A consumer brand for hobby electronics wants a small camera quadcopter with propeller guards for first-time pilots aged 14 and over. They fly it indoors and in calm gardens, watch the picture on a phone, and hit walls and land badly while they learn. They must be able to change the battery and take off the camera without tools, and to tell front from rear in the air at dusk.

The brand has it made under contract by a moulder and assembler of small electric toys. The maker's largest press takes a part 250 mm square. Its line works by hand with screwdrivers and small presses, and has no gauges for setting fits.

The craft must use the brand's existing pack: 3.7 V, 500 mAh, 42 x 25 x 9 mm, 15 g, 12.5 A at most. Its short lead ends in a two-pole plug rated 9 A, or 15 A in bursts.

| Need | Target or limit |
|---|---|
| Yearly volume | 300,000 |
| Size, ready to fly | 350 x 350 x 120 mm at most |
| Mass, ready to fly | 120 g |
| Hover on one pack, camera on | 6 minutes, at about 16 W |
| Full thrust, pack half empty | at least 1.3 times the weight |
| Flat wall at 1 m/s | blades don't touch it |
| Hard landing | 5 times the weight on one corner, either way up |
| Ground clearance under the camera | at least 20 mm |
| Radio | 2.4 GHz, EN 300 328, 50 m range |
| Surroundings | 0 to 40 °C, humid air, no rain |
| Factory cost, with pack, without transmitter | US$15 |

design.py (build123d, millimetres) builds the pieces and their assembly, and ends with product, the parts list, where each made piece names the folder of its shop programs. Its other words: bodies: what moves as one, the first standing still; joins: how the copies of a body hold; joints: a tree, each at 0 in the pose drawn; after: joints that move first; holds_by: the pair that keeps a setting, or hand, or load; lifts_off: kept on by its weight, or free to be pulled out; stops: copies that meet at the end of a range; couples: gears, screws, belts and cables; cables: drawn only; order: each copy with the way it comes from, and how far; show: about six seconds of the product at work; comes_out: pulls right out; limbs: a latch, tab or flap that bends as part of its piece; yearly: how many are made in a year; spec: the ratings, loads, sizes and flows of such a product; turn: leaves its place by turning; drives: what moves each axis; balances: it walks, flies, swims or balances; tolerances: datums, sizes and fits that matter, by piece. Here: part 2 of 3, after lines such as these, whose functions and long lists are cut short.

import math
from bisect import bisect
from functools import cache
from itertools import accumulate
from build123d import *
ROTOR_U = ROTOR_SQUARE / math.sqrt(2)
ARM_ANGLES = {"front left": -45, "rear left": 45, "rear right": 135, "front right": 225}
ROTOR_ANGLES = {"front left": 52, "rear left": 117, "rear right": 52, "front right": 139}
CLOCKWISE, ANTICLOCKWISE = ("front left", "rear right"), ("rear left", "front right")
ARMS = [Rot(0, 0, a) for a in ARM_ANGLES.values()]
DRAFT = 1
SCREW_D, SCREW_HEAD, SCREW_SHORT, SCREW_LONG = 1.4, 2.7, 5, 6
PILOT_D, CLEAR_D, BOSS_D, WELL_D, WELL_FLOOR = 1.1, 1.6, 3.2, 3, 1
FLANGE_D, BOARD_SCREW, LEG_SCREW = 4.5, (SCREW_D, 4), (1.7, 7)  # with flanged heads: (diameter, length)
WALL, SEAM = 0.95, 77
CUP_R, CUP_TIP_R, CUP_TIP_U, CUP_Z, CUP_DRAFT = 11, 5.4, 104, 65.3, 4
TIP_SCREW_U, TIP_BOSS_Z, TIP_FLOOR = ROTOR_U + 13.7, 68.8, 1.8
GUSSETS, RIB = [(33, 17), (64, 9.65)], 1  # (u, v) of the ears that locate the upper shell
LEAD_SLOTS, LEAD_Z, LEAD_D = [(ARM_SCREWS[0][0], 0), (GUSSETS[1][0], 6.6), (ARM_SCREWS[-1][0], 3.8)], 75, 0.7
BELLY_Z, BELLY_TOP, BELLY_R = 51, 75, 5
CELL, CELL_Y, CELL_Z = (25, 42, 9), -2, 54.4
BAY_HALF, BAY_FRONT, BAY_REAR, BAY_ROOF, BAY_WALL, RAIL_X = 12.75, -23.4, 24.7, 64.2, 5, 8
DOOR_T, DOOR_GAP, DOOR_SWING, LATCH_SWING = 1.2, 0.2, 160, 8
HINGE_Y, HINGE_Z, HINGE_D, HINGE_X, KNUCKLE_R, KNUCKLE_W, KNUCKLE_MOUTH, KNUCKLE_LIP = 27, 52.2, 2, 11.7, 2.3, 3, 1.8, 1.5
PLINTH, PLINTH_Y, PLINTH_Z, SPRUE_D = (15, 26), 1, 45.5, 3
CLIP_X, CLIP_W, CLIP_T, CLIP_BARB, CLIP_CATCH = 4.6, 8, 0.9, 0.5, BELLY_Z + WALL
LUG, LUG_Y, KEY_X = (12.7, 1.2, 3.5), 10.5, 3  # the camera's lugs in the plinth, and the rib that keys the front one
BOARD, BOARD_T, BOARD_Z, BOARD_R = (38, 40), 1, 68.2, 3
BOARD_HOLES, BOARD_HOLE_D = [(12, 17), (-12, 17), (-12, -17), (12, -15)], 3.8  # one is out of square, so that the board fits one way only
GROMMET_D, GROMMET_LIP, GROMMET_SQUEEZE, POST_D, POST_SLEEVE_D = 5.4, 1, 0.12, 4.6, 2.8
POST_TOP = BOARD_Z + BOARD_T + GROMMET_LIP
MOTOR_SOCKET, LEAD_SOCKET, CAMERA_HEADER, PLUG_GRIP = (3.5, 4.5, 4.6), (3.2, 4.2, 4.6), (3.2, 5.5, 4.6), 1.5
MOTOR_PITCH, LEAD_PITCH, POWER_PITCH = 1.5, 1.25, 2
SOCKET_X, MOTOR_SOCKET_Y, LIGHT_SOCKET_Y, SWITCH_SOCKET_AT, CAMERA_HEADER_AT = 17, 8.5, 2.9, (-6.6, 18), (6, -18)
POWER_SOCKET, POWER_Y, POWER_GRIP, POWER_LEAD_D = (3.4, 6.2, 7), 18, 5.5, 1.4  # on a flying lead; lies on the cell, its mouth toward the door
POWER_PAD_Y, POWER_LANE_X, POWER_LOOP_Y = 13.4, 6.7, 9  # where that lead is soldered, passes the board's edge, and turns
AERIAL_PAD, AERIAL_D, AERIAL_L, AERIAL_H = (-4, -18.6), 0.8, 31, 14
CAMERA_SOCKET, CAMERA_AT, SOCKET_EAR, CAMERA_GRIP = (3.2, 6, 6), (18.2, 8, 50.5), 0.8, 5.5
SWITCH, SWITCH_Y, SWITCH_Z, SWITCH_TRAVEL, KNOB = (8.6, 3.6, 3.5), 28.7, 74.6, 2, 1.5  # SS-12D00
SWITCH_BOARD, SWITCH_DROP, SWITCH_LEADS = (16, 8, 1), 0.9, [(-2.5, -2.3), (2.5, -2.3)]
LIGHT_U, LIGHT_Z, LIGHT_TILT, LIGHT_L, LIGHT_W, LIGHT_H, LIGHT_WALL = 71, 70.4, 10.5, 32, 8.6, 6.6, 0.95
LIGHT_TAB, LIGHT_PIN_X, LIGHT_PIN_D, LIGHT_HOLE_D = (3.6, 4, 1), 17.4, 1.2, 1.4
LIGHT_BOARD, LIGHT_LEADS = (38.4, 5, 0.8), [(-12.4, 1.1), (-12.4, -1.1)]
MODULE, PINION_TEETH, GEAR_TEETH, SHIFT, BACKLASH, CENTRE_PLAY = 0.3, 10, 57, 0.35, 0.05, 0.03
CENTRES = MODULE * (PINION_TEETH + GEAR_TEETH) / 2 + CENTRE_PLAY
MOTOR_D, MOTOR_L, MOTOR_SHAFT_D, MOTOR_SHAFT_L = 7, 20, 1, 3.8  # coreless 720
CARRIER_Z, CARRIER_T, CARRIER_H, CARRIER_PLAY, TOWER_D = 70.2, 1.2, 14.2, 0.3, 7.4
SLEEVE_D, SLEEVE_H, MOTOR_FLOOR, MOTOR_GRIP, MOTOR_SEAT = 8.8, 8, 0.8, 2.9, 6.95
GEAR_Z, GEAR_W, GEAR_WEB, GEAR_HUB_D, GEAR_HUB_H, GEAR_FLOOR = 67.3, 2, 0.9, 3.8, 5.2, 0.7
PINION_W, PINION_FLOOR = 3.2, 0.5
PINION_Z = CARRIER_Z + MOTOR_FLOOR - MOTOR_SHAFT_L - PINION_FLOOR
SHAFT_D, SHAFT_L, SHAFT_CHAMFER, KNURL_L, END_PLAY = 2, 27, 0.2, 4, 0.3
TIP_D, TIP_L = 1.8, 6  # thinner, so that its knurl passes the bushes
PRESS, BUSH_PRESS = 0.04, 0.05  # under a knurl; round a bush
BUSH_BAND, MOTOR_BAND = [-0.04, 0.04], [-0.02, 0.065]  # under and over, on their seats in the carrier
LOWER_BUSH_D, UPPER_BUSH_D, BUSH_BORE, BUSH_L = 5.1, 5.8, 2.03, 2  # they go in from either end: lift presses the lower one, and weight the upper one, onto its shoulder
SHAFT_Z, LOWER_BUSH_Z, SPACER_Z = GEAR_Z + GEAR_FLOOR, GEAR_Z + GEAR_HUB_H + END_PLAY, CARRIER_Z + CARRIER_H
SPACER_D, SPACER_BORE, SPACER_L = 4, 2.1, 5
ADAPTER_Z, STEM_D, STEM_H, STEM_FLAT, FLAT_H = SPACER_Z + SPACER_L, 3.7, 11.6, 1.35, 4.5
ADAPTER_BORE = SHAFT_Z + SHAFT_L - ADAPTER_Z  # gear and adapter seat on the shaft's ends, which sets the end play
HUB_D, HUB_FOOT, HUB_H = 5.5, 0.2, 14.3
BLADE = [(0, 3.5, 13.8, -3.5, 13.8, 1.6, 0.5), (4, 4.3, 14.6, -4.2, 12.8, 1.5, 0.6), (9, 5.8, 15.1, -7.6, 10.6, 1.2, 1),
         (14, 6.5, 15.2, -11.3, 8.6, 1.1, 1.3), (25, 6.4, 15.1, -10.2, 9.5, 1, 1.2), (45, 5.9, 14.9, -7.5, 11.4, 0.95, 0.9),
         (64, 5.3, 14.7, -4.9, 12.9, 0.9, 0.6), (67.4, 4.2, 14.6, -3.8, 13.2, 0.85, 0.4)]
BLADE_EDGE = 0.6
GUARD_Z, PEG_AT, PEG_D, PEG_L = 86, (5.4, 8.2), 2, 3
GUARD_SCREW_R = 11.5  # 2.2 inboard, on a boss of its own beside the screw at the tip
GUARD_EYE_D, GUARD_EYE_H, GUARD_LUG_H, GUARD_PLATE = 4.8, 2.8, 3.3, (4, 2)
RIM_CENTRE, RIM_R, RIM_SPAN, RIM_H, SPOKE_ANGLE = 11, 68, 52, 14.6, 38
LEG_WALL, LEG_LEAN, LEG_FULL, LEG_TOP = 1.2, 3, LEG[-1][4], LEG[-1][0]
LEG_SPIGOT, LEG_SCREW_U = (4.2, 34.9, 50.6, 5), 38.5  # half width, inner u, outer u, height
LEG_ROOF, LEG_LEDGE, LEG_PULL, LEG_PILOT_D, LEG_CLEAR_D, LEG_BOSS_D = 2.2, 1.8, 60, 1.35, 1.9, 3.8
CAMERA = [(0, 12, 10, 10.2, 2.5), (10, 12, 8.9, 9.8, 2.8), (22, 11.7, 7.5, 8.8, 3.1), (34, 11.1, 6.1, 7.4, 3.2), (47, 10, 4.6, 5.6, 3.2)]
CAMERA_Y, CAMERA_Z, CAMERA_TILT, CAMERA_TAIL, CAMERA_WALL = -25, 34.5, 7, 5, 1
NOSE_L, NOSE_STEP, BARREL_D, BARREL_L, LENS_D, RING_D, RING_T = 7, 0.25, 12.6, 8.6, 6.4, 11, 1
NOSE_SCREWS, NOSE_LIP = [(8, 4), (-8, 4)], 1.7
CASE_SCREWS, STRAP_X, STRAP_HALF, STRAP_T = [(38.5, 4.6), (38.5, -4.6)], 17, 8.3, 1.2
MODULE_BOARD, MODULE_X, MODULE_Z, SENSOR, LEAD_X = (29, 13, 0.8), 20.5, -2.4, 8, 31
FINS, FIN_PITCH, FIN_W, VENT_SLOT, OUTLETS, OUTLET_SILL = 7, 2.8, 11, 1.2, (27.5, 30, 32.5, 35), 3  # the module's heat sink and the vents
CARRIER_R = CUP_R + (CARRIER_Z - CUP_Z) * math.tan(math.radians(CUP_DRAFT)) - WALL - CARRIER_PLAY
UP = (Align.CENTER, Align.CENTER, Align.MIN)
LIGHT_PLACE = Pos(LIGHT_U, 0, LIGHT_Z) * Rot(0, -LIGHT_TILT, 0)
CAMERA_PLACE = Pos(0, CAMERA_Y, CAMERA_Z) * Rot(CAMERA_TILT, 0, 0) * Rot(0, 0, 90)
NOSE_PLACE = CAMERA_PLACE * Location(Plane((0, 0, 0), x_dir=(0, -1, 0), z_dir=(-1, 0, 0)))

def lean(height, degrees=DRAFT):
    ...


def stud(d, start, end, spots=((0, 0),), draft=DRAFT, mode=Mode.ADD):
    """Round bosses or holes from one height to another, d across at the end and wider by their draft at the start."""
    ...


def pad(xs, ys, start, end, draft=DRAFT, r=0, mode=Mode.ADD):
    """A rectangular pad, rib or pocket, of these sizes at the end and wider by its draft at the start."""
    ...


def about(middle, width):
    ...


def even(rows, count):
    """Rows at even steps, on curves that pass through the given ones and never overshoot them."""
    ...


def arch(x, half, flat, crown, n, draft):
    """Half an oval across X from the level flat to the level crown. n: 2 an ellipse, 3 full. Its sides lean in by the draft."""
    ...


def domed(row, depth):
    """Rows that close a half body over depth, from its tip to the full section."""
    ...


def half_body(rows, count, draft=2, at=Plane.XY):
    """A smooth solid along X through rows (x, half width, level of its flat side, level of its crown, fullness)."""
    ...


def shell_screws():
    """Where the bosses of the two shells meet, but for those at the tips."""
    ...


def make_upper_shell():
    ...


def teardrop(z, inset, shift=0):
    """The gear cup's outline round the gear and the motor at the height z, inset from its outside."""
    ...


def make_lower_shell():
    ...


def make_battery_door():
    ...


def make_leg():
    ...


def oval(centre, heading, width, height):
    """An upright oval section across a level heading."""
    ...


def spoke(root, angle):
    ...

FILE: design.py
def make_guard():
    pegs = [(PEG_AT[0], v) for v in (PEG_AT[1], -PEG_AT[1])]
    eye = [(GUARD_SCREW_R, 0)]
    with BuildPart() as base:
        with BuildSketch(Plane.XY.offset(0.4)):
            SlotArc(Edge.make_three_point_arc(pegs[0], (GUARD_SCREW_R + 0.1, 0), pegs[1]), GUARD_PLATE[0])
        extrude(amount=GUARD_PLATE[1])
        fillet(base.edges().group_by(Axis.Z)[-1], 0.4)
        stud(GUARD_EYE_D, 0, GUARD_EYE_H, eye, draft=2)
        fillet(base.edges().sort_by(Axis.Z)[-1], 0.3)
        stud(GUARD_EYE_D - 0.4, 0, GUARD_LUG_H, pegs, draft=2)
        fillet(base.edges().group_by(Axis.Z)[-1], 0.7)
    with BuildPart() as guard:
        sections = []
        for k in range(-6, 7):
            out = Vector(1, 0).rotate(Axis.Z, RIM_SPAN * k / 6)
            sections.append(Face(oval(Vector(RIM_CENTRE, 0, RIM_H) + out * RIM_R, (-out.Y, out.X, 0), 2.1 - 0.011 * k * k, 3.7 - 0.04 * k * k)))
        loft(sections)
        for side, end in ((-1, sections[0]), (1, sections[-1])):  # hooked tips
            pivot = Vector(RIM_CENTRE, 0) + Vector(RIM_R - 1.9, 0).rotate(Axis.Z, side * RIM_SPAN)
            revolve(end, Axis(pivot, (0, 0, side)), 130)
        add([spoke(pegs[0], SPOKE_ANGLE), spoke(pegs[1], -SPOKE_ANGLE), spoke((GUARD_SCREW_R + 1.7, 0), 0)])
        add(base.part)
        stud(PEG_D, 0, -PEG_L, pegs, draft=0)
        stud(WELL_D, GUARD_EYE_H, GUARD_EYE_H - 1.2, eye, mode=Mode.SUBTRACT)
        stud(CLEAR_D, 0, GUARD_EYE_H, eye, draft=0, mode=Mode.SUBTRACT)
    return guard.part


def blade_rows(hand):
    """Both blades from tip to tip: (x, y and z of one edge, y and z of the other, thickness, camber). hand: 1 anticlockwise, -1 clockwise."""
    rows = [(-r, -yt, zt, -yl, zl, t, c) for r, yl, zl, yt, zt, t, c in BLADE[:0:-1]] + BLADE
    return [(x, hand * ya, za, hand * yb, zb, t, c) for x, ya, za, yb, zb, t, c in even(rows, 61)]


def propeller(hand):
    sections = []
    for x, ya, za, yb, zb, thick, camber in blade_rows(hand):
        faces = [Edge.make_spline([(x, ya, za + s * BLADE_EDGE / 2), (x, (ya + yb) / 2, (za + zb) / 2 + camber + s * thick / 2), (x, yb, zb + s * BLADE_EDGE / 2)][::s], parameters=[0, 1, 2]) for s in (1, -1)]
        sections.append(Wire([faces[0], Edge.make_line(faces[0] @ 1, faces[1] @ 0), faces[1], Edge.make_line(faces[1] @ 1, faces[0] @ 0)]))
    with BuildPart() as prop:
        add(Solid.make_loft(sections))
        stud(HUB_D, HUB_H, HUB_FOOT, draft=0.6)
        add(stem(0.06), mode=Mode.SUBTRACT)
        stud(CLEAR_D, STEM_H - 1, HUB_H, draft=0, mode=Mode.SUBTRACT)
        stud(WELL_D, HUB_H + 2, STEM_H + 1, mode=Mode.SUBTRACT)
    return prop.part


def make_propeller_a():
    return propeller(-1)


def make_propeller_b():
    return propeller(1)


# ---------------------------------------------------------------- drive

def stem(grow):
    """The adapter's outside, with the flat that drives the propeller. It stands above the upper shell."""
    with BuildPart() as plug:
        stud(STEM_D - 0.22 + 2 * grow, 0, STEM_H, draft=0.6)
        pad((STEM_FLAT + grow, STEM_D), about(0, STEM_D + 1), STEM_H + 1, STEM_H - FLAT_H + 3 * grow, draft=0.6, mode=Mode.SUBTRACT)
    return plug.part


def make_propeller_adapter():
    with BuildPart() as adapter:
        add(stem(0))
        chamfer(adapter.edges().group_by(Axis.Z)[-1], 0.25)
        stud(TIP_D - PRESS, 0, ADAPTER_BORE, draft=0, mode=Mode.SUBTRACT)
        stud(TIP_D - PRESS, 0, 0.3, draft=35, mode=Mode.SUBTRACT)
        stud(PILOT_D, STEM_H, STEM_H - SCREW_SHORT + 0.4, draft=0, mode=Mode.SUBTRACT)
    return adapter.part


def toothed(teeth, shift, thinner=0):
    """An involute outline, 20 degrees, with a tooth on +x."""
    pitch = MODULE * teeth / 2
    base, tip, root = pitch * math.cos(math.radians(20)), pitch + MODULE * (1 + shift), pitch - MODULE * (1.25 - shift)
    involute = lambda r: math.sqrt(max((r / base) ** 2 - 1, 0)) - math.acos(min(base / r, 1))
    half = lambda r: (MODULE * (math.pi / 2 + 2 * shift * math.tan(math.radians(20))) - thinner) / (2 * pitch) + involute(pitch) - involute(r)
    start = max(base, root)
    with BuildSketch() as outline:
        with BuildLine():
            for k in range(teeth):
                at = lambda r, side, n=k: Vector(r, 0).rotate(Axis.Z, 360 * n / teeth + side * math.degrees(half(r)))
                for side in (-1, 1):
                    ThreePointArc(*[at(r, side) for r in (start, (start + tip) / 2, tip)])
                    if root < base:
                        Line(at(root, side), at(base, side))
                Line(at(tip, -1), at(tip, 1))
                Line(at(root, 1), at(root, -1, k + 1))
        make_face()
    return outline.sketch


def make_rotor_gear():
    rim = MODULE * GEAR_TEETH / 2 - 1.3
    with BuildPart() as gear:
        extrude(toothed(GEAR_TEETH, -SHIFT, BACKLASH), amount=GEAR_W, dir=(0, 0, 1))
        stud(2 * rim, GEAR_W, GEAR_WEB, mode=Mode.SUBTRACT)
        stud(GEAR_HUB_D, 0.5, GEAR_HUB_H)
        with PolarLocations(4.7, 5):
            Cylinder(1.5, GEAR_W, align=UP, mode=Mode.SUBTRACT)
        stud(SHAFT_D - PRESS, GEAR_FLOOR, GEAR_HUB_H, draft=0, mode=Mode.SUBTRACT)
        stud(SHAFT_D - PRESS, GEAR_HUB_H, GEAR_HUB_H - 0.3, draft=35, mode=Mode.SUBTRACT)
    return gear.part


def make_pinion():
    with BuildPart() as pinion:
        extrude(toothed(PINION_TEETH, SHIFT), amount=PINION_W, dir=(0, 0, 1))
        stud(MOTOR_SHAFT_D - 0.03, PINION_FLOOR, PINION_W, draft=0, mode=Mode.SUBTRACT)
        stud(MOTOR_SHAFT_D - 0.03, PINION_W, PINION_W - 0.2, draft=30, mode=Mode.SUBTRACT)
    return pinion.part


def shaft_profile():
    r, tip, c, step = SHAFT_D / 2, TIP_D / 2, SHAFT_CHAMFER, SHAFT_L - TIP_L
    return [(0, 0), (r - c, 0), (r, c), (r, step - c), (tip, step), (tip, SHAFT_L - c), (tip - c, SHAFT_L), (0, SHAFT_L)]


def make_rotor_shaft():
    with BuildPart() as shaft:
        with BuildSketch(Plane.XZ):
            Polygon(*shaft_profile(), align=None)
        revolve(axis=Axis.Z)
    return shaft.part


def bush(d):
    with BuildPart() as ring:
        Cylinder(d / 2, BUSH_L, align=UP)
        Cylinder(BUSH_BORE / 2, BUSH_L, align=UP, mode=Mode.SUBTRACT)
    return ring.part


def make_lower_bush():
    return bush(LOWER_BUSH_D)


def make_upper_bush():
    return bush(UPPER_BUSH_D)


def make_spacer_tube():
    with BuildPart() as tube:
        Cylinder(SPACER_D / 2, SPACER_L, align=UP)
        Cylinder(SPACER_BORE / 2, SPACER_L, align=UP, mode=Mode.SUBTRACT)
    return tube.part


def make_drive_carrier():
    motor, seat, shoulder = [(-CENTRES, 0)], LOWER_BUSH_Z - CARRIER_Z, CARRIER_H - BUSH_L
    with BuildPart() as carrier:
        with BuildSketch():
            add(teardrop(CARRIER_Z, WALL + CARRIER_PLAY, -ROTOR_U))
            add(teardrop(CARRIER_Z, WALL + CARRIER_PLAY + 1.2, -ROTOR_U), mode=Mode.SUBTRACT)
            with PolarLocations(0, 4, 45):
                Rectangle(CUP_R - 1.6, 1.1, align=(Align.MIN, Align.CENTER))
            split(bisect_by=Plane.YZ.offset(CARRIER_R - 0.25), keep=Keep.BOTTOM)  # a flat for the gate
        extrude(amount=CARRIER_T)
        stud(TOWER_D, 0, CARRIER_H, draft=0.55)
        stud(SLEEVE_D, 0, SLEEVE_H, motor, draft=0.6)
        pad((-CENTRES, 0), about(0, 0.9), 0, SLEEVE_H - 0.5, draft=0.6)
        stud(MOTOR_SEAT, SLEEVE_H, MOTOR_FLOOR, motor, draft=0, mode=Mode.SUBTRACT)
        stud(MOTOR_D + 0.1, SLEEVE_H, MOTOR_FLOOR + MOTOR_GRIP, motor, draft=0.6, mode=Mode.SUBTRACT)
        with Locations((-CENTRES, 0, MOTOR_FLOOR)), PolarLocations(MOTOR_SEAT / 2, 4, 45):  # straight ribs that steady the can
            Box(0.4, 0.6, SLEEVE_H - MOTOR_FLOOR, align=(Align.MIN, Align.CENTER, Align.MIN))
        stud(MOTOR_D - 0.2, SLEEVE_H, SLEEVE_H - 0.7, motor, draft=22, mode=Mode.SUBTRACT)
        stud(4.6, 0, MOTOR_FLOOR, motor, draft=0, mode=Mode.SUBTRACT)
        pad(about(-CENTRES, 3), about(0, MOTOR_D + 3), SLEEVE_H + 1, MOTOR_FLOOR + MOTOR_GRIP + 0.3, mode=Mode.SUBTRACT)
        stud(LOWER_BUSH_D + 0.2, 0, seat - 0.4, draft=4, mode=Mode.SUBTRACT)
        stud(LOWER_BUSH_D - BUSH_PRESS, seat - 0.4, seat, draft=17, mode=Mode.SUBTRACT)
        stud(LOWER_BUSH_D - BUSH_PRESS, seat, seat + BUSH_L, draft=0, mode=Mode.SUBTRACT)
        stud(LOWER_BUSH_D - 0.7, shoulder, seat + BUSH_L, draft=3, mode=Mode.SUBTRACT)
        stud(UPPER_BUSH_D - BUSH_PRESS, CARRIER_H, shoulder, draft=0, mode=Mode.SUBTRACT)
        stud(UPPER_BUSH_D - BUSH_PRESS, CARRIER_H, CARRIER_H - 0.3, draft=20, mode=Mode.SUBTRACT)
    return carrier.part


def make_motor():
    with BuildPart() as can:
        Cylinder(MOTOR_D / 2, MOTOR_L, align=UP)
        chamfer(can.edges().filter_by(GeomType.CIRCLE), 0.3)
        stud(2.6, 0, -0.6, draft=0)
        stud(MOTOR_SHAFT_D + 0.04, -0.6, MOTOR_L - 2, draft=0, mode=Mode.SUBTRACT)
        stud(MOTOR_D - 0.8, 1.5, MOTOR_L - 3, draft=0, mode=Mode.SUBTRACT)
    return can.part


def make_motor_rotor():
    with BuildPart() as rotor:
        stud(MOTOR_SHAFT_D, -MOTOR_SHAFT_L, MOTOR_L - 2.1, draft=0)
        stud(MOTOR_D - 1.2, 1.6, MOTOR_L - 3.1, draft=0)
    return rotor.part


# ---------------------------------------------------------------- lights

def light_body(wall):
    half, end = LIGHT_W / 2 - wall, LIGHT_L / 2 - wall
    rows = []
    for k in range(25):
        x = end * math.sin(math.radians(86) * (k - 12) / 12)
        beyond = lambda depth: math.sqrt(1 - (max(abs(x) - end + depth, 0) / depth) ** 2)
        rows.append((x, half * beyond(half + 0.6), 0.3 * bool(wall), -(LIGHT_H - wall) * beyond(half + 3) ** 0.8, 2.8))
    return half_body(rows, 30)


@cache
def light_form():
    length, width, thick = LIGHT_TAB
    with BuildPart() as form:
        add(light_body(0))
        with BuildSketch():
            SlotOverall(LIGHT_L + 0.6, LIGHT_W + 0.8)
            Rectangle(2 * LIGHT_PIN_X + length, width)
        extrude(amount=thick)
        stud(LIGHT_PIN_D, thick, thick + LIGHT_BOARD[2] - 0.05, [(LIGHT_PIN_X, 0), (-LIGHT_PIN_X, 0)], draft=0)
    return form.part


@cache
def light_room():
    with BuildPart() as room:
        add(light_body(LIGHT_WALL))
        with BuildSketch():
            SlotOverall(LIGHT_L - 2 * LIGHT_WALL + 0.2, LIGHT_W - 2 * LIGHT_WALL + 0.2)
        extrude(amount=LIGHT_TAB[2])
    return room.part


def make_light_cover():
    with BuildPart() as cover:
        add(light_form())
        add(light_room(), mode=Mode.SUBTRACT)
    return cover.part


# ---------------------------------------------------------------- camera

def camera_body(side, wall=0):
    rows = [(x, half - wall, -side * 0.5 * bool(wall), side * ((above if side > 0 else below) - wall), n) for x, half, above, below, n in CAMERA]
    tail = domed((rows[-1][0] - wall, *rows[-1][1:]), wall - CAMERA_TAIL)
    return half_body([(-wall, *rows[0][1:]), *rows[1:-1], *tail[::-1]], 28)


def camera_pad(wall):
    """The level pad that meets the belly's plinth."""
    with BuildPart() as block:
        middle = (CAMERA_PLACE.inverse() * Pos(0, PLINTH_Y, PLINTH_Z)).position.X
        pad(about(middle, PLINTH[1] - 0.6 - 2 * wall), about(0, PLINTH[0] - 0.4 - 2 * wall), 2.5 - wall, CAMERA[0][2] + 1, r=1.6 - wall)
        split(bisect_by=Plane(CAMERA_PLACE.inverse() * Pos(0, 0, PLINTH_Z - wall)), keep=Keep.BOTTOM)
    return block.part


def camera_lead_notch(side):
    """Half of the slit that grips the camera's three leads between the halves."""
    with BuildPart() as notch:
        pad(about(LEAD_X, 4 * LEAD_D), (-CAMERA[0][1] - 1, -CAMERA[0][1] + 3.5), -side, side * LEAD_D / 2)
    return notch.part


def camera_clips():
    """Two clips that catch on the belly's floor. Their barbs slope both ways, so that a pull takes the camera off."""
    foot, top, inner = PLINTH_Z - 0.5, CLIP_CATCH + 1.9, CLIP_X - CLIP_T
    with BuildPart() as clips:
        with BuildSketch(Plane.XZ.offset(-PLINTH_Y)):
            Polygon((inner - 0.15, foot), (CLIP_X - 0.12, foot), (CLIP_X, CLIP_CATCH - 0.05), (CLIP_X + CLIP_BARB, CLIP_CATCH + CLIP_BARB - 0.05), (CLIP_X + CLIP_BARB, CLIP_CATCH + CLIP_BARB + 0.2),
                    (CLIP_X - 0.15, top), (inner, top), align=None)
            mirror(about=Plane.YZ)
        extrude(amount=CLIP_W, both=True)
        with BuildSketch(Plane.YZ):
            with Locations((PLINTH_Y, foot)):
                Trapezoid(CLIP_W + 2 * lean(BELLY_Z - foot, CAMERA_TILT + DRAFT), top - foot, 90 - CAMERA_TILT - DRAFT, align=(Align.CENTER, Align.MIN))
        extrude(amount=2 * CLIP_X, both=True, mode=Mode.INTERSECT)
    return [CAMERA_PLACE.inverse() * clip for clip in clips.solids()]


def camera_lugs():
    """Two lugs that stand in the plinth's hollow and take the side loads. Only the front one is slotted for the plinth's key."""
    wide, thick, high = LUG
    with BuildPart() as lugs:
        for y in (LUG_Y, -LUG_Y):
            x, _, z = (CAMERA_PLACE.inverse() * Pos(0, PLINTH_Y + y, PLINTH_Z)).position
            pad(about(x, thick - 0.1), about(0, wide), z - 0.5, z + high, draft=0.6)
            chamfer(lugs.edges(Select.LAST).filter_by(Axis.X).group_by(Axis.Z)[-1], 0.6)
        pad(about(x, 2 * thick), about(-KEY_X, RIB + 0.7), z + high + 1, z - 1, draft=3, mode=Mode.SUBTRACT)
    return lugs.solids()


def camera_outlets():
    """Slots in the shoulders, through which the warm air leaves."""
    with BuildPart() as slots:
        for x in OUTLETS:
            for side in (1, -1):
                pad(about(x, VENT_SLOT), (side * (PLINTH[0] / 2 + 0.8), side * (CAMERA[0][1] + 1)), CAMERA[0][2], OUTLET_SILL)
    return slots.solids()


@cache
def camera_top_form():
    with BuildPart() as form:
        add(camera_body(1))
        add(camera_pad(0))
        add([clip_windows(), *camera_outlets()], mode=Mode.SUBTRACT)
        add([*camera_clips(), *camera_lugs()])
    return form.part


@cache
def camera_top_room():
    with BuildPart() as room:
        add(camera_body(1, CAMERA_WALL))
        add(camera_pad(CAMERA_WALL))
        stud(BOSS_D, CAMERA[0][2], 0, CASE_SCREWS, mode=Mode.SUBTRACT)
        for y, z in NOSE_SCREWS:
            pad((-2, SCREW_SHORT + 0.6), (y - math.copysign(1.6, y), y * 2), CAMERA[0][2] + 1, z - 1.6, mode=Mode.SUBTRACT)
        stud(PILOT_D, -0.5, 3.9, CASE_SCREWS, draft=0)
        add(camera_lead_notch(1))
    return room.part


def clip_windows():
    """Openings in the pad under the clips' barbs."""
    barb = (CAMERA_PLACE.inverse() * Pos(0, PLINTH_Y, CLIP_CATCH)).position
    with BuildPart() as windows:
        for side in (1, -1):
            pad(about(barb.X, CLIP_W + 3.6), (side * (CLIP_X - 0.12), side * (CLIP_X + 1.4)), 1, barb.Z + 3, draft=0)
    return windows.part


def nose_pilots():
    with BuildPart() as pilots:
        with Locations(*[Pos(0, y, z) * Rot(0, 90, 0) for y, z in NOSE_SCREWS]):
            Cylinder(PILOT_D / 2, SCREW_SHORT - 0.3, align=UP)
    return pilots.part


def make_camera_top():
    with BuildPart() as top:
        add(camera_top_form())
        add([camera_top_room(), nose_pilots()], mode=Mode.SUBTRACT)
    return top.part


@cache
def camera_bottom_room():
    posts, floor = [(STRAP_X, STRAP_HALF), (STRAP_X, -STRAP_HALF)], -CAMERA[0][3] - 1
    length, width, thick = MODULE_BOARD
    with BuildPart() as room:
        add(camera_body(-1, CAMERA_WALL))
        stud(WELL_D + 1.8, floor, 0, CASE_SCREWS, mode=Mode.SUBTRACT)
        stud(BOSS_D, floor, MODULE_Z + thick, posts, mode=Mode.SUBTRACT)
        for side in (1, -1):
            end = MODULE_X + side * length / 2
            pad(about(end - side * 4, RIB), about(0, 2 * CAMERA[0][1]), floor, MODULE_Z, mode=Mode.SUBTRACT)
            pad((end + side * 0.15, end + side * (0.15 + RIB)), about(0, 5), floor, MODULE_Z + thick, mode=Mode.SUBTRACT)
        stud(PILOT_D, 0, MODULE_Z + thick + STRAP_T - SCREW_SHORT - 0.6, posts, draft=0)
        add(camera_lead_notch(-1))
    return room.part


def camera_wells():
    """The screws' wells, and the air's inlets between the heat sink's fins."""
    with BuildPart() as wells:
        stud(WELL_D, -CAMERA[0][3], -TIP_FLOOR, CASE_SCREWS)
        stud(CLEAR_D, -3, 0, CASE_SCREWS, draft=0)
        for k in range(FINS - 1):
            pad(about(MODULE_X + (k + 1 - FINS / 2) * FIN_PITCH, VENT_SLOT), about(0, FIN_W - 1), -CAMERA[0][3], -6)
    return wells.part


def camera_tongue():
    """The tongue that hooks the lower half into the nose."""
    floor = CAMERA_WALL + NOSE_STEP - CAMERA[0][3]
    with BuildPart() as tongue:
        with BuildSketch(Plane.XZ):
            Polygon((-1.5, floor + 0.6), (0.05, floor + 0.3), (0.05, floor - 0.6), (3, floor - 0.6), (2.9, floor + 1.6), (-1.5, floor + 1.55), align=None)
        extrude(amount=1.8, both=True)
    return tongue.part


def make_camera_bottom():
    with BuildPart() as bottom:
        add(camera_body(-1))
        add(camera_bottom_room(), mode=Mode.SUBTRACT)
        add(camera_wells(), mode=Mode.SUBTRACT)
        add(camera_tongue())
    return bottom.part


def nose_dome(wall):
    (half, above, below), n = (size - NOSE_STEP for size in CAMERA[0][1:4]), CAMERA[0][4]
    sections = []
    for degrees in (0, 12, 24, 36, 48, 60, 70):
        f, z = math.cos(math.radians(degrees)) - degrees / 2000, (NOSE_L - wall) * math.sin(math.radians(degrees))
        sections.append(Wire([Plane((0, 0, 0), x_dir=(0, 0, 1), z_dir=(0, 1, 0)) * arch(z, (half - wall) * f, 0, h * f, n - degrees / 150, 2) for h in (above - wall, wall - below)]))
    return Solid.make_loft(sections)


@cache
def nose_form():
    with BuildPart() as form:
        add(nose_dome(0))
        stud(BARREL_D, 3, BARREL_L, draft=2)
        fillet(form.edges().sort_by(Axis.Z)[-1], 0.4)
        stud(RING_D + 0.1, BARREL_L + 1, BARREL_L - RING_T + 0.3, draft=0, mode=Mode.SUBTRACT)
        stud(WELL_D, NOSE_L + 1, WELL_FLOOR, NOSE_SCREWS, mode=Mode.SUBTRACT)
        stud(WELL_D - 0.2, NOSE_L + 1, NOSE_LIP, [(1.1 * x, 1.15 * y) for x, y in NOSE_SCREWS], mode=Mode.SUBTRACT)  # a land on the well's lip
    return form.part


@cache
def nose_room():
    with BuildPart() as room:
        add(nose_dome(CAMERA_WALL))
        stud(BARREL_D - 2, 3, BARREL_L - RING_T - 1.4, draft=2)
        stud(WELL_D + 1.8, NOSE_L + 1, 0, NOSE_SCREWS, mode=Mode.SUBTRACT)
        stud(CLEAR_D, 0, WELL_FLOOR, NOSE_SCREWS, draft=0)
        with BuildPart(mode=Mode.SUBTRACT) as ribs:  # four ribs on the flats of the sensor's body keep the horizon level
            for x in (SENSOR / 2 - 0.8, 0.8 - SENSOR / 2):
                for side in (1, -1):
                    pad(about(x, RIB), (side * (SENSOR / 2 + 0.05), side * CAMERA[0][3]), NOSE_L, 2, draft=0.6)
            chamfer(ribs.edges().filter_by(Axis.X).group_by(Axis.Z)[0], 0.4)
        stud(LENS_D + 0.1, 3, BARREL_L - RING_T + 0.3, draft=0)
    return room.part


def make_camera_nose():
    with BuildPart() as nose:
        add(nose_form())
        add(nose_room(), mode=Mode.SUBTRACT)
    return nose.part


def make_lens_ring():
    with BuildPart() as ring:
        Cylinder(RING_D / 2, RING_T, align=UP)
        Cylinder(LENS_D / 2 + 0.1, RING_T, align=UP, mode=Mode.SUBTRACT)
        chamfer(ring.edges().group_by(Axis.Z)[-1], 0.25)
    return ring.part


def make_board_strap():
    with BuildPart() as strap:
        with BuildSketch():
            SlotCenterToCenter(2 * STRAP_HALF, BOSS_D + 0.4, rotation=90)
            with GridLocations(0, 2 * STRAP_HALF, 1, 2):
                Circle(CLEAR_D / 2, mode=Mode.SUBTRACT)
        extrude(amount=STRAP_T)
    return strap.part

def make_lens_module():
    with BuildPart() as lens:
        stud(LENS_D, 0, 2.2, draft=0)
        stud(3, 2.2, 1.7, draft=50, mode=Mode.SUBTRACT)
        stud(LENS_D + 1.2, 0, -2, draft=0)
        pad(about(0, SENSOR), about(0, SENSOR), -2, -5, draft=0)
    return lens.part


def make_camera_module():
    """Its chips stand clear of the strap, and its finned heat sink hangs over the inlets."""
    length, width, thick = MODULE_BOARD
    with BuildPart() as module:
        Box(length, width, thick, align=UP)
        pad(about(4, 8), about(0, 8), thick, thick + 1.2, draft=0)
        pad(about(-8.5, 4), about(2, 4), thick, thick + 0.9, draft=0)
        pad(about(1.5 - length / 2, 2.6), about(0, 8), thick, thick + 1, draft=0)
        pad(about(0, (FINS - 1) * FIN_PITCH + 0.6), about(0, FIN_W), 0, -0.8, draft=0)
        with Locations((0, 0, -3.8)), GridLocations(FIN_PITCH, 0, FINS, 1):
            Box(0.6, FIN_W, 3, align=UP)
    return module.part


# ---------------------------------------------------------------- boards, battery, plugs and screws

def make_main_board():
    with BuildPart() as board:
        with BuildSketch():
            RectangleRounded(*BOARD, BOARD_R)
            with Locations(*BOARD_HOLES):
                Circle(BOARD_HOLE_D / 2, mode=Mode.SUBTRACT)
        extrude(amount=BOARD_T)
    return board.part


def make_light_board():
    with BuildPart() as board:
        with BuildSketch():
            RectangleRounded(*LIGHT_BOARD[:2], 1)
            with GridLocations(2 * LIGHT_PIN_X, 0, 2, 1):
                Circle(LIGHT_HOLE_D / 2, mode=Mode.SUBTRACT)
        extrude(amount=LIGHT_BOARD[2])
    return board.part


def make_switch_board():
    with BuildPart() as board:
        Box(*SWITCH_BOARD, align=UP)
    return board.part


def make_grommet():
    """At its free height: the screw squeezes its lips as it seats on the post."""
    lip = GROMMET_LIP + GROMMET_SQUEEZE
    with BuildPart() as grommet:
        stud(BOARD_HOLE_D, 0, BOARD_T, draft=0)
        stud(GROMMET_D, 0, -lip, draft=0)
        stud(GROMMET_D, BOARD_T, BOARD_T + lip, draft=0)
        stud(POST_SLEEVE_D, -lip, BOARD_T + lip, draft=0, mode=Mode.SUBTRACT)
    return grommet.part


def make_switch_body():
    with BuildPart() as body:
        Box(*SWITCH, align=UP)
        pad(about(0, 3.5 + SWITCH_TRAVEL), about(0, 2.5), 1, SWITCH[2] - 0.4, draft=0, mode=Mode.SUBTRACT)
        pad(about(0, KNOB + SWITCH_TRAVEL + 0.2), about(0, KNOB + 0.1), 2, SWITCH[2], draft=0, mode=Mode.SUBTRACT)
    return body.part


def make_switch_knob():
    with BuildPart() as knob:
        pad(about(0, 3.5), about(0, 2.4), 1.05, SWITCH[2] - 0.45, draft=0)
        pad(about(0, KNOB), about(0, KNOB), 2, SWITCH[2] + 4, draft=0)
    return knob.part


def make_battery():
    with BuildPart() as cell:
        Box(*CELL, align=UP)
        fillet(cell.edges().filter_by(Axis.Y), 2)
    return cell.part


def socket(size, ear=0):
    """A socket with its mouth down, keyed by a groove; it grips its plug."""
    with BuildPart() as housing:
        Box(*size, align=UP)
        if ear:
            pad(about(0, size[0]), about(0, size[1] + 2 * ear), size[2], size[2] + ear, draft=0)
        add(plug(size, grow=-0.015), mode=Mode.SUBTRACT)
    return housing.part


def plug(size, grip=PLUG_GRIP, grow=0):
    a, b = size[0] - 1.2 + 2 * grow, size[1] - 1.2 + 2 * grow
    with BuildPart() as housing:
        pad(about(0, a), about(0, b), -1, 4, draft=0)
        pad((a / 2 - 0.8 - grow, a / 2), (0, b / 2 + 0.3), -1, 4, draft=0)
        pad(about(0, size[0] - 0.4), about(0, size[1] - 0.4), -grip, 0, draft=0)
    return housing.part


def make_aerial():
    """A quarter wave of stiff insulated wire."""
    with BuildPart() as aerial:
        with BuildLine(Plane.YZ) as way:
            FilletPolyline((0, 0), (0, AERIAL_H), (AERIAL_L - AERIAL_H, AERIAL_H), radius=3)
        with BuildSketch():
            Circle(AERIAL_D / 2)
        sweep(path=way.line)
    return aerial.part


def make_screw(d, length, flange=0):
    r, head = d / 2, d / 2 + (SCREW_HEAD - SCREW_D) / 2
    rim = [(flange / 2, 0), (flange / 2, 0.3), (head, 0.35)] if flange else [(head, 0)]
    with BuildPart() as screw:
        with BuildSketch(Plane.XZ):
            Polygon((0, -length), (0.15, -length), (r, 1.1 - length), (r, 0), *rim, (head, 0.65), (head - 0.4, 1.15), (0, 1.15), align=None)
        revolve(axis=Axis.Z)
        with Locations(Pos(0, 0, 0.5), Pos(0, 0, 0.5) * Rot(0, 0, 90)):
            Box(d + 0.2, 0.35, 1, align=UP, mode=Mode.SUBTRACT)
    return screw.part


# ---------------------------------------------------------------- where things stand

OVER = Rot(180, 0, 0)
ROTORS = {name: Pos((Rot(0, 0, angle) * Pos(ROTOR_U, 0)).position) for name, angle in ARM_ANGLES.items()}
DRIVES = [arm * Pos(ROTOR_U, 0) for arm in ARMS]
MOTORS = [drive * Pos(-CENTRES, 0, CARRIER_Z + MOTOR_FLOOR) for drive in DRIVES]
SPINNERS = {name: ROTORS[name] * Rot(0, 0, angle) for name, angle in ROTOR_ANGLES.items()}
LIGHT_BOARDS = [arm * LIGHT_PLACE * Pos(0, 0, LIGHT_TAB[2] + LIGHT_BOARD[2]) * OVER for arm in ARMS]
SWITCH_PLACE = Pos(0, SWITCH_Y, SWITCH_Z) * Rot(-90, 0, 0) * Rot(0, 0, 180)
SWITCH_BOARD_PLACE = SWITCH_PLACE * Pos(0, -SWITCH_DROP, -SWITCH_BOARD[2])
POWER_PLACE = Location(Plane((0, POWER_Y, CELL_Z + CELL[2] + POWER_SOCKET[0] / 2), x_dir=(0, 0, 1), z_dir=(0, -1, 0)))
MOUTH_Z, SIDES = BOARD_Z + BOARD_T + MOTOR_SOCKET[2], [(1, -1), (1, 1), (-1, 1), (-1, -1)]  # of the sockets on the board; of the arms
MOTOR_PLUGS, LIGHT_PLUGS = ([Pos(sx * SOCKET_X, sy * y, MOUTH_Z) * Rot(0, 0, 90 - 90 * sx) * OVER for sx, sy in SIDES] for y in (MOTOR_SOCKET_Y, LIGHT_SOCKET_Y))
SWITCH_PLUG, HEADER_PLUG = (Pos(x, y, MOUTH_Z) * Rot(0, 0, 90) * OVER for x, y in (SWITCH_SOCKET_AT, CAMERA_HEADER_AT))
STRAP_PLACE = CAMERA_PLACE * Pos(STRAP_X, 0, MODULE_Z + MODULE_BOARD[2])
LENS_PLACE = NOSE_PLACE * Pos(0, 0, BARREL_L - 2.4)

if __name__ == "__main__":
    leg, guard, carrier, shaft, gear, pinion = make_leg(), make_guard(), make_drive_carrier(), make_rotor_shaft(), make_rotor_gear(), make_pinion()
    lower_bush, upper_bush, motor, motor_rotor, spacer, adapter = make_lower_bush(), make_upper_bush(), make_motor(), make_motor_rotor(), make_spacer_tube(), make_propeller_adapter()
    propeller_a, propeller_b, cover, light, grommet = make_propeller_a(), make_propeller_b(), make_light_cover(), make_light_board(), make_grommet()
    motor_socket, motor_plug, lead_socket, lead_plug = socket(MOTOR_SOCKET), plug(MOTOR_SOCKET), socket(LEAD_SOCKET), plug(LEAD_SOCKET)
    screw, long_screw, leg_screw, board_screw = make_screw(SCREW_D, SCREW_SHORT), make_screw(SCREW_D, SCREW_LONG), make_screw(*LEG_SCREW, FLANGE_D), make_screw(*BOARD_SCREW, FLANGE_D)
    assembly = Compound(children=[
        Location() * make_lower_shell(),  # Lower shell-1
        Location() * make_upper_shell(),  # Upper shell-1
        *[arm * leg for arm in ARMS],  # Leg
        *[drive * Pos(0, 0, GUARD_Z) * guard for drive in DRIVES],  # Guard
        *[drive * Pos(0, 0, CARRIER_Z) * carrier for drive in DRIVES],  # Drive carrier
        *[drive * Pos(0, 0, LOWER_BUSH_Z) * lower_bush for drive in DRIVES],  # Lower bush
        *[drive * Pos(0, 0, SPACER_Z - BUSH_L) * upper_bush for drive in DRIVES],  # Upper bush
        *[place * motor for place in MOTORS],  # Motor
        *[place * motor_rotor for place in MOTORS],  # Motor rotor
        *[drive * Pos(-CENTRES, 0, PINION_Z) * pinion for drive in DRIVES],  # Pinion
        *[drive * Pos(0, 0, GEAR_Z) * gear for drive in DRIVES],  # Rotor gear
        *[drive * Pos(0, 0, SHAFT_Z) * shaft for drive in DRIVES],  # Rotor shaft
        *[drive * Pos(0, 0, SPACER_Z) * spacer for drive in DRIVES],  # Spacer tube
        *[place * Pos(0, 0, ADAPTER_Z) * adapter for place in SPINNERS.values()],  # Propeller adapter
        *[SPINNERS[name] * Pos(0, 0, ADAPTER_Z) * propeller_a for name in CLOCKWISE],  # Propeller A
        *[SPINNERS[name] * Pos(0, 0, ADAPTER_Z) * propeller_b for name in ANTICLOCKWISE],  # Propeller B
        *[arm * LIGHT_PLACE * cover for arm in (ARMS[0], ARMS[3])],  # Front light cover
        *[arm * LIGHT_PLACE * cover for arm in (ARMS[1], ARMS[2])],  # Rear light cover
        *[place * light for place in LIGHT_BOARDS],  # Light board
        Pos(0, 0, BOARD_Z) * make_main_board(),  # Main board-1
        *[Pos(x, y, BOARD_Z) * grommet for x, y in BOARD_HOLES],  # Board grommet
        *[place * motor_socket for place in MOTOR_PLUGS],  # Motor socket
        *[place * motor_plug for place in MOTOR_PLUGS],  # Motor plug
        *[place * lead_socket for place in (*LIGHT_PLUGS, SWITCH_PLUG)],  # Lead socket
        *[place * lead_plug for place in (*LIGHT_PLUGS, SWITCH_PLUG)],  # Lead plug
        HEADER_PLUG * socket(CAMERA_HEADER),  # Camera header-1
        HEADER_PLUG * plug(CAMERA_HEADER),  # Header plug-1
        Pos(*AERIAL_PAD, BOARD_Z + BOARD_T) * make_aerial(),  # Aerial-1
        SWITCH_BOARD_PLACE * make_switch_board(),  # Switch board-1
        SWITCH_PLACE * make_switch_body(),  # Power switch-1
        SWITCH_PLACE * Pos(-SWITCH_TRAVEL / 2, 0, 0) * make_switch_knob(),  # Switch knob-1
        Pos(0, CELL_Y, CELL_Z) * make_battery(),  # Battery-1
        POWER_PLACE * socket(POWER_SOCKET),  # Battery socket-1
        POWER_PLACE * plug(POWER_SOCKET, POWER_GRIP),  # Battery plug-1
        Pos(CAMERA_AT) * socket(CAMERA_SOCKET, SOCKET_EAR),  # Camera socket-1
        Pos(CAMERA_AT) * plug(CAMERA_SOCKET, CAMERA_GRIP),  # Camera plug-1
        Location() * make_battery_door(),  # Battery door-1
        CAMERA_PLACE * make_camera_top(),  # Camera top-1
        CAMERA_PLACE * make_camera_bottom(),  # Camera bottom-1
        NOSE_PLACE * make_camera_nose(),  # Camera nose-1
        NOSE_PLACE * Pos(0, 0, BARREL_L - RING_T + 0.3) * make_lens_ring(),  # Lens ring-1
        LENS_PLACE * make_lens_module(),  # Lens module-1
        CAMERA_PLACE * Pos(MODULE_X, 0, MODULE_Z) * make_camera_module(),  # Camera module-1
        STRAP_PLACE * make_board_strap(),  # Board strap-1
        *[Pos(x, y, z - WELL_FLOOR) * OVER * screw for x, y, z in shell_screws()],  # Shell screw
        *[arm * Pos(TIP_SCREW_U, 0, SEAM - TIP_FLOOR) * OVER * screw for arm in ARMS],  # Shell screw
        *[arm * Pos(LEG_SCREW_U, 0, LEG_TOP + LEG_SPIGOT[3] - LEG_ROOF) * OVER * leg_screw for arm in ARMS],  # Leg screw
        *[drive * Pos(GUARD_SCREW_R, 0, GUARD_Z + GUARD_EYE_H - 1.2) * long_screw for drive in DRIVES],  # Guard screw
        *[place * Pos(0, 0, ADAPTER_Z + STEM_H + 1) * screw for place in SPINNERS.values()],  # Propeller screw
        *[Pos(x, y, POST_TOP) * board_screw for x, y in BOARD_HOLES],  # Board screw
        *[STRAP_PLACE * Pos(0, y, STRAP_T) * screw for y in (STRAP_HALF, -STRAP_HALF)],  # Camera screw
        *[CAMERA_PLACE * Pos(x, y, -TIP_FLOOR) * OVER * screw for x, y in CASE_SCREWS],  # Camera screw
        *[NOSE_PLACE * Pos(x, y, WELL_FLOOR) * screw for x, y in NOSE_SCREWS],  # Camera screw
    ])


def at(place, x=0, y=0, z=0):
    return [round(v, 3) for v in (place * Pos(x, y, z)).position]


def wire(d, colour, points, first, last, body="frame"):
    """A lead through these points, which leaves along first and arrives along last. A point may bring its own heading."""
    spots = [Vector(p[:3]) for p in points]
    ways = [Vector(first), *(Vector(p[3:]) if p[3:] else (c - b).normalized() + (b - a).normalized() for p, a, b, c in zip(points[1:], spots, spots[1:], spots[2:])), Vector(last)]
    return {"d": d, "finish": f"{colour} plastic", "through": [[body, list(p), list(way.normalized())] for p, way in zip(spots, ways)]}


def into_plug(x, y, dx, dy):
    """A lead's last bend, down into a plug on the board; it comes from the side (dx, dy)."""
    top, bend, back = MOUTH_Z + PLUG_GRIP, 4 * LEAD_D, Vector(dx, dy).normalized()
    return [(x + bend * back.X, y + bend * back.Y, top + bend, -dx, -dy, 0), (x, y, top)]


def arm_wires(name, sx, sy):
    """The motor's pair and the light's pair in one arm, through the slots of its webs. Here v points toward the x axis."""
    spot = lambda u, v, z, *way: (sx * (u + v) / math.sqrt(2), sy * (u - v) / math.sqrt(2), z, *(spot(*way) if way else ()))
    motor_u, cap, bend, wires = ROTOR_U - CENTRES, CARRIER_Z + MOTOR_FLOOR + MOTOR_L, 3 * LEAD_D, []
    for colour, pole in zip(("red", "blue") if name in CLOCKWISE else ("white", "black"), (0.5, -0.5)):
        e = -pole * sx * sy * LEAD_D
        outer, middle, inner = (spot(u, e - v, LEAD_Z, -1, 0, 0) for u, v in LEAD_SLOTS)
        wires.append(wire(LEAD_D, colour, [spot(motor_u - 0.3, e, cap), spot(motor_u - bend, e, cap + bend / 2, -1, 0, 0), spot(motor_u - 2 * bend, e, cap - bend / 2, 0, 0, -1),
                                           spot(motor_u - 2 * bend, e, 84, 0, 0, -1), spot(99, e, 78, -0.3, 0, -1), outer, spot(89.5, 1.4 * e - 3.9, 75.5, -1, -0.45, 0), spot(80, e - 5.5, LEAD_Z), middle, inner,
                                           spot(34, 2.5 * e - 1.5, 76.3), *into_plug(sx * SOCKET_X, sy * MOTOR_SOCKET_Y + sx * pole * MOTOR_PITCH, sx, sy)], spot(-1, 0, math.sqrt(3)), BELOW))
    for colour, pole, (x, across) in zip(("red", "yellow"), (0.5, -0.5), LIGHT_LEADS):
        v, e = across * sx * sy, pole * sx * sy * LEAD_D
        u, _, z = at(LIGHT_PLACE, x, v, LIGHT_TAB[2] + LIGHT_BOARD[2])
        wires.append(wire(LEAD_D, colour, [spot(u, v, z), spot(u - 1.3, 1.3 + 0.8 * v, 73.4), spot(53.6, 3.2 + e, LEAD_Z, -1, 0.25, 0), spot(LEAD_SLOTS[2][0], LEAD_SLOTS[2][1] + e, LEAD_Z, -1, 0, 0),
                                           spot(32, 7.5 + e, 76.3), *into_plug(sx * SOCKET_X, sy * LIGHT_SOCKET_Y - sx * pole * LEAD_PITCH, sx, 0.45 * sy)], ABOVE, BELOW))
    return wires


def battery_wires():
    """The cell's short pair, in one loop behind the door up to its plug."""
    rear, bend, wires = CELL_Y + CELL[1] / 2, 3 * POWER_LEAD_D, []
    for colour, side in (("red", 1), ("black", -1)):
        x, y, z = at(POWER_PLACE, 0, -side * POWER_PITCH / 2, -POWER_GRIP)
        wires.append(wire(POWER_LEAD_D, colour, [(x, rear, z - 2 * bend), (x, y, z - 2 * bend, *BEHIND), (x, y + bend, z - bend, *ABOVE), (x, y, z)], BEHIND, AHEAD, "battery"))
    return wires


def flying_wires():
    """The board's pair: over its rear edge and in a loop on the cell, which pays out so that the socket comes out of the doorway."""
    bend, wires = 3 * POWER_LEAD_D, []
    for colour, side in (("red", 1), ("black", -1)):
        x, y, z = at(POWER_PLACE, 0, -side * POWER_PITCH / 2, POWER_SOCKET[2])
        hole, edge = Vector(x, POWER_PAD_Y, BOARD_Z + BOARD_T), Vector(POWER_LANE_X - x, BOARD[1] / 2 + 1, z + bend)
        r = bend + POWER_PITCH / 2 - x
        arc = (hole + edge) / 2 + Vector(ABOVE) * ((edge - hole).length + r - bend) / 2
        under, wide = Vector(edge.X, edge.Y - bend, z), Vector(x + 2 * r, POWER_LOOP_Y, z)
        wires.append(wire(POWER_LEAD_D, colour, [tuple(hole), (*arc, *(edge - hole)), (*edge, *BELOW), (*under, *AHEAD), (*(under + wide) / 2, 1, -1, 0), (*wide, *AHEAD),
                                                 (x + r, POWER_LOOP_Y - r, z, -1, 0, 0), (x, POWER_LOOP_Y, z, *BEHIND), (x, y, z)], ABOVE, BEHIND))
    return wires


def body_wires():
    wires = []
    for (x, z), pole in zip(SWITCH_LEADS, (-0.5, 0.5)):
        px, py = SWITCH_SOCKET_AT[0] + pole * LEAD_PITCH, SWITCH_SOCKET_AT[1]
        wires.append(wire(LEAD_D, "black", [(x, SWITCH_Y - SWITCH_BOARD[2], SWITCH_Z - SWITCH_DROP + z), (0.75 * x - 1, 23.9, 74), *into_plug(px, py, 1, 1)], AHEAD, BELOW))
    x, y, z = CAMERA_AT
    for colour, k in zip(("red", "yellow", "black"), (-1, 0, 1)):
        lane, px, py = y + LEAD_PITCH * k, CAMERA_HEADER_AT[0] + LEAD_PITCH * k, CAMERA_HEADER_AT[1]
        wires.append(wire(LEAD_D, colour, [(x, lane, z + CAMERA_SOCKET[2] + SOCKET_EAR), (x - 0.6 + 0.8 * k, y - 5, 63 + 0.8 * k, *AHEAD), (x - 0.6 + 0.8 * k, -17, 63.5, *AHEAD),
                                           (12 + 0.5 * k, -23.6 - 0.8 * k, 65.5, -1, 0, 0.5), (px, py - 8 * LEAD_D, MOUTH_Z + PLUG_GRIP, *ABOVE), *into_plug(px, py, 0, -1)], ABOVE, BELOW))
        inside = [at(CAMERA_PLACE, LEAD_X + 0.9 * k, *p) for p in ((-2.6, MODULE_Z + MODULE_BOARD[2]), (-5.4, 1), (-9.2, 0), (-12, 0))]
        wires.append(wire(LEAD_D, colour, [inside[0], *[(*p, 1, 0, 0) for p in inside[1:]], (15.2, inside[3][1], 34.6, 0.1, 0, -1), (18.8, lane - 1, 30.6, 1, 0.2, 0), (22.4, lane, 34.6, *ABOVE),
                                           (x, lane, z - CAMERA_GRIP)], ABOVE, ABOVE))
    board = MODULE_X - MODULE_BOARD[0] / 2 + 0.2, 0, MODULE_Z + MODULE_BOARD[2] + 0.5
    ribbon = [at(LENS_PLACE, 0, 0, -5), (*at(CAMERA_PLACE, 0.3, 0, 2), *ABOVE), (*at(CAMERA_PLACE, 1.9, 0, 5), *BEHIND), (*at(CAMERA_PLACE, 3.5, 0, 2), *BELOW), at(CAMERA_PLACE, *board)]
    wires.append(wire(0.3, "black", ribbon, (0, 1, 0.1), (0, 1, 0.1)))
    return wires


def copies(piece, first, last=None):
    return [f"{piece}-{k}" for k in range(first, (last or first) + 1)]


def put(names, way=None, travel=30):
    return {"put": names, "from": list(way), "travel": travel} if way else {"put": names}


def drive_steps(k):
    """One drive, built aside; every press goes home against a shoulder or the floor of a bore."""
    return [{"group": f"motor {k}", "steps": [put([f"Motor-{k}", f"Motor rotor-{k}"]), put([f"Pinion-{k}"], BELOW, 8)]},
            {"group": f"gear {k}", "steps": [put([f"Rotor gear-{k}"]), put([f"Rotor shaft-{k}"], ABOVE, 10)]},
            {"group": f"drive {k}", "steps": [put([f"Drive carrier-{k}"]), put([f"Lower bush-{k}"], BELOW, 8), put([f"Upper bush-{k}"], ABOVE, 10), put([f"@motor {k}"], ABOVE, 20),
                                              put([f"@gear {k}"], BELOW, 32), put([f"Spacer tube-{k}"], ABOVE, 15), put([f"Propeller adapter-{k}"], ABOVE, 10)]}]


def moulded(folder, material="ABS", finish="#f1f0f6 plastic"):
    return {"folder": folder, "material": material, "finish": finish}


def bought(name, finish, material, grams):
    return {"bought": name, "finish": finish, "material": material, "grams": grams}


def flanged_screw(d, length):
    thread = {"male": True, "d": d, "pitch": -round(0.45 * d, 2), "from": [0, 0, 0], "to": [0, 0, -length]}
    return {**bought(f"thread-forming screw {d} x {length} with flanged pan head", "nickel", "steel", round(0.07 + 0.005 * d * d * length, 2)), "threads": [thread]}


def connector(kind, poles, pitch, amps, grams):
    return bought(f"{kind}, {poles} poles, {pitch} pitch, keyed, {amps} A", "white plastic", "PA6", grams)


VOLTS, RPM_A_VOLT, MOTOR_OHMS, IDLE_AMPS, FULL_AMPS, LIMIT_AMPS, GEAR_YIELD = 3.7, 17000, 0.38, 0.13, 2.1, 2.5, 0.9
# Before one motor: leads, plug, transistor and shunt. Before all: the cell with its protection, its leads and plug, and the main transistor
STAGE_OHMS, SUPPLY_OHMS, OTHER_AMPS = 0.08, 0.07, 0.35
BACK_VOLTS = VOLTS - FULL_AMPS * (MOTOR_OHMS + STAGE_OHMS) - (4 * FULL_AMPS + OTHER_AMPS) * SUPPLY_OHMS
RATIO = GEAR_TEETH / PINION_TEETH
TORQUE_AN_AMP = 60 / (2 * math.pi * RPM_A_VOLT) * RATIO * GEAR_YIELD  # N m at the rotor
# Two of the motors are sold for each sense, as their leads' colours show
MOTOR = f"coreless brushed motor 7 x 20 mm, {VOLTS} V 6 W, {RPM_A_VOLT} rpm/V, {MOTOR_OHMS} ohm, 1 mm shaft, AWG 28 leads"
ABOVE, BELOW, BEHIND, AHEAD = (0, 0, 1), (0, 0, -1), (0, 1, 0), (0, -1, 0)
CAMERA_UP, CAMERA_DOWN, CAMERA_AHEAD, CAMERA_BACK = (at(Location((0, 0, 0), CAMERA_PLACE.orientation), *way) for way in (ABOVE, BELOW, (-1, 0, 0), (1, 0, 0)))
NUMBERED = list(enumerate(ARM_ANGLES, 1))
PROPELLERS = {name: f"Propeller {hand}-{k}" for hand, names in (("A", CLOCKWISE), ("B", ANTICLOCKWISE)) for k, name in enumerate(names, 1)}
# Each socket on the main board, with the plug that goes into it
PLUGGED = {**{f"Motor socket-{k}": f"Motor plug-{k}" for k in range(1, 5)}, **{f"Lead socket-{k}": f"Lead plug-{k}" for k in range(1, 6)}, "Camera header-1": "Header plug-1"}
# The carrier's press seats, for the lower bush, the upper bush and the motor: (x, z, diameter, band)
CARRIER_SEATS = [(0, LOWER_BUSH_Z - CARRIER_Z + BUSH_L / 2, LOWER_BUSH_D - BUSH_PRESS, BUSH_BAND), (0, CARRIER_H - BUSH_L / 2, UPPER_BUSH_D - BUSH_PRESS, BUSH_BAND),
                 (-CENTRES, MOTOR_FLOOR + MOTOR_GRIP / 2, MOTOR_SEAT, MOTOR_BAND)]
SLIDE_SWITCH = "slide switch SS-12D00, 50 V 0.5 A"
SHORT_SCREW, LONG_SCREW = ({"bought": f"TAPPING {SCREW_D}x{length}"} for length in (SCREW_SHORT, SCREW_LONG))

product = {
    "name": "Camera quadcopter with propeller guards",
    "yearly": 300000,
    "pieces": {
        "Lower shell": moulded("lower_shell"), "Upper shell": moulded("upper_shell"), "Battery door": moulded("battery_door"), "Leg": moulded("leg"),
        "Guard": moulded("guard", "PP"), "Propeller A": moulded("propeller_a", "PP"), "Propeller B": moulded("propeller_b", "PP"),
        "Drive carrier": moulded("drive_carrier", "PBT-GF30"), "Pinion": moulded("pinion", "PA6", "white plastic"),
        "Rotor gear": moulded("rotor_gear", "acetal (POM)", "white plastic"), "Propeller adapter": moulded("propeller_adapter", "acetal (POM)"),
        "Front light cover": moulded("light_cover", "PS", "#e0583a plastic"), "Rear light cover": moulded("light_cover", "PS", "#14775a plastic"),  # translucent
        "Camera top": moulded("camera_top"), "Camera bottom": moulded("camera_bottom"), "Camera nose": moulded("camera_nose"),
        "Board strap": moulded("board_strap"), "Lens ring": moulded("lens_ring", "ABS", "#c9c8c0 plastic"),
        "Rotor shaft": {"folder": "rotor_shaft", "material": "stainless steel 420", "finish": "stainless steel"},
        "Spacer tube": {"folder": "spacer_tube", "material": "aluminium 6061-T4", "finish": "aluminium"},
        "Lower bush": {"folder": "lower_bush", "material": "sintered bronze", "finish": "bronze"},
        "Upper bush": {"folder": "upper_bush", "material": "sintered bronze", "finish": "bronze"},
        "Main board": {"folder": "main_board", "material": "FR4", "finish": "#c8321e plastic"},
        "Light board": {"folder": "light_board", "material": "FR4", "finish": "white plastic"},
        "Switch board": {"folder": "switch_board", "material": "FR4", "finish": "#c8321e plastic"},
        "Motor": bought(MOTOR, "nickel", "steel", 2.8), "Motor rotor": bought(MOTOR, "steel", "steel", 0.5),
        "Power switch": bought(SLIDE_SWITCH, "nickel", "steel", 0.25), "Switch knob": bought(SLIDE_SWITCH, "black plastic", "PA6", 0.05),
        "Battery": bought("lithium-polymer pouch cell 3.7 V 500 mAh 25C, 42 x 25 x 9, with protection board and thermistor", "aluminium", "lithium polymer", 15),
        "Battery socket": connector("cable socket BT2.0 (15 A in bursts) on AWG 22 leads", 2, POWER_PITCH, 9, 0.25),
        "Battery plug": connector("cable plug BT2.0 (15 A in bursts) on AWG 22 leads", 2, POWER_PITCH, 9, 0.25),
        "Motor socket": connector("board socket", 2, MOTOR_PITCH, 3, 0.07), "Motor plug": connector("cable plug", 2, MOTOR_PITCH, 3, 0.05),
        "Lead socket": connector("board socket", 2, LEAD_PITCH, 1, 0.05), "Lead plug": connector("cable plug", 2, LEAD_PITCH, 1, 0.04),
        "Camera header": connector("board socket", 3, LEAD_PITCH, 1, 0.07), "Header plug": connector("cable plug", 3, LEAD_PITCH, 1, 0.05),
        "Camera socket": connector("panel socket with ears", 3, LEAD_PITCH, 1, 0.1), "Camera plug": connector("cable plug with a long grip", 3, LEAD_PITCH, 1, 0.15),
        "Board grommet": bought(f"soft silicone grommet {POST_SLEEVE_D} x {GROMMET_D}, for a {BOARD_HOLE_D} hole in {BOARD_T} mm", "grey rubber", "silicone", 0.05),
        "Aerial": bought("insulated wire aerial 2.4 GHz, 31 mm", "grey plastic", "copper", 0.05),
        "Lens module": bought("lens and image sensor 640 x 480, 30 frames a second, on a ribbon", "black plastic", "PC", 0.5),
        "Camera module": bought("WiFi video module 3.7 V 0.9 W with printed aerial and finned aluminium heat sink", "#1c6b3c plastic", "FR4", 2.4),
        "Shell screw": SHORT_SCREW, "Propeller screw": SHORT_SCREW, "Camera screw": SHORT_SCREW, "Guard screw": LONG_SCREW,
        "Leg screw": flanged_screw(*LEG_SCREW), "Board screw": flanged_screw(*BOARD_SCREW),
    },
    "bodies": {
        "frame": [],
        # The spacer tube sits loose on its shaft
        **{f"{name} rotor": [f"Rotor shaft-{k}", f"Rotor gear-{k}", f"Spacer tube-{k}", f"Propeller adapter-{k}", PROPELLERS[name], f"Propeller screw-{k}"] for k, name in NUMBERED},
        **{f"{name} motor": [f"Motor rotor-{k}", f"Pinion-{k}"] for k, name in NUMBERED},
        "door": ["Battery door-1"],
        "battery": ["Battery-1", "Battery plug-1", "Battery socket-1"],
        "switch": ["Switch knob-1"],
    },
    "joins": [
        *[[f"{a}-{k}", f"Drive carrier-{k}", "press"] for k, _ in NUMBERED for a in ("Motor", "Lower bush", "Upper bush")],
        *[[f"{a}-{k}", f"{b}-{k}", "press"] for k, _ in NUMBERED for a, b in (("Motor rotor", "Pinion"), ("Rotor shaft", "Rotor gear"), ("Rotor shaft", "Propeller adapter"))],
        # Plugs are held by their contacts' friction and parted by hand
        *[[male, female, "press"] for female, male in (*PLUGGED.items(), ("Battery socket-1", "Battery plug-1"), ("Camera socket-1", "Camera plug-1"))],
        *[[female, "Main board-1", "solder"] for female in PLUGGED], ["Battery socket-1", "Battery-1", "rests"],
        ["Camera socket-1", "Lower shell-1", "glue"], ["Lens module-1", "Camera nose-1", "glue"], ["Lens ring-1", "Camera nose-1", "glue"],
        ["Power switch-1", "Switch board-1", "solder"], ["Aerial-1", "Main board-1", "solder"], ["Camera top-1", "Lower shell-1", "snap"],
    ],
    "joints": [
        *[{"name": f"{name} rotor", "type": "hinge", "on": "frame", "moves": f"{name} rotor", "at": at(ROTORS[name], z=SPACER_Z), "axis": [0, 0, -1 if name in CLOCKWISE else 1]} for name in ARM_ANGLES],
        *[{"name": f"{name} motor", "type": "hinge", "on": "frame", "moves": f"{name} motor", "at": at(MOTORS[k - 1]), "axis": [0, 0, -1 if name in CLOCKWISE else 1]} for k, name in NUMBERED],
        {"name": "door", "type": "hinge", "on": "frame", "moves": "door", "at": [0, HINGE_Y, HINGE_Z], "axis": [-1, 0, 0], "range": [0, DOOR_SWING], "after": {"latch": LATCH_SWING}, "holds_by": ["Battery door-1", "Lower shell-1"]},
        # The cell only rests on its rails. Plug and socket come out on it, and are parted by hand outside the doorway
        {"name": "battery", "type": "slide", "on": "frame", "moves": "battery", "at": [0, CELL_Y, CELL_Z], "axis": list(BEHIND), "range": [BAY_FRONT - CELL_Y + CELL[1] / 2 + 0.1, CELL[1] + 14],
         "comes_out": True, "lifts_off": True, "after": {"door": DOOR_SWING}},
        {"name": "switch", "type": "slide", "on": "frame", "moves": "switch", "at": [0, SWITCH_Y, SWITCH_Z], "axis": [-1, 0, 0], "range": [0, SWITCH_TRAVEL], "holds_by": ["Switch knob-1", "Power switch-1"]},
    ],
    "stops": [{"joint": "door", "at": DOOR_SWING, "between": ["Battery door-1", "Lower shell-1"]}],
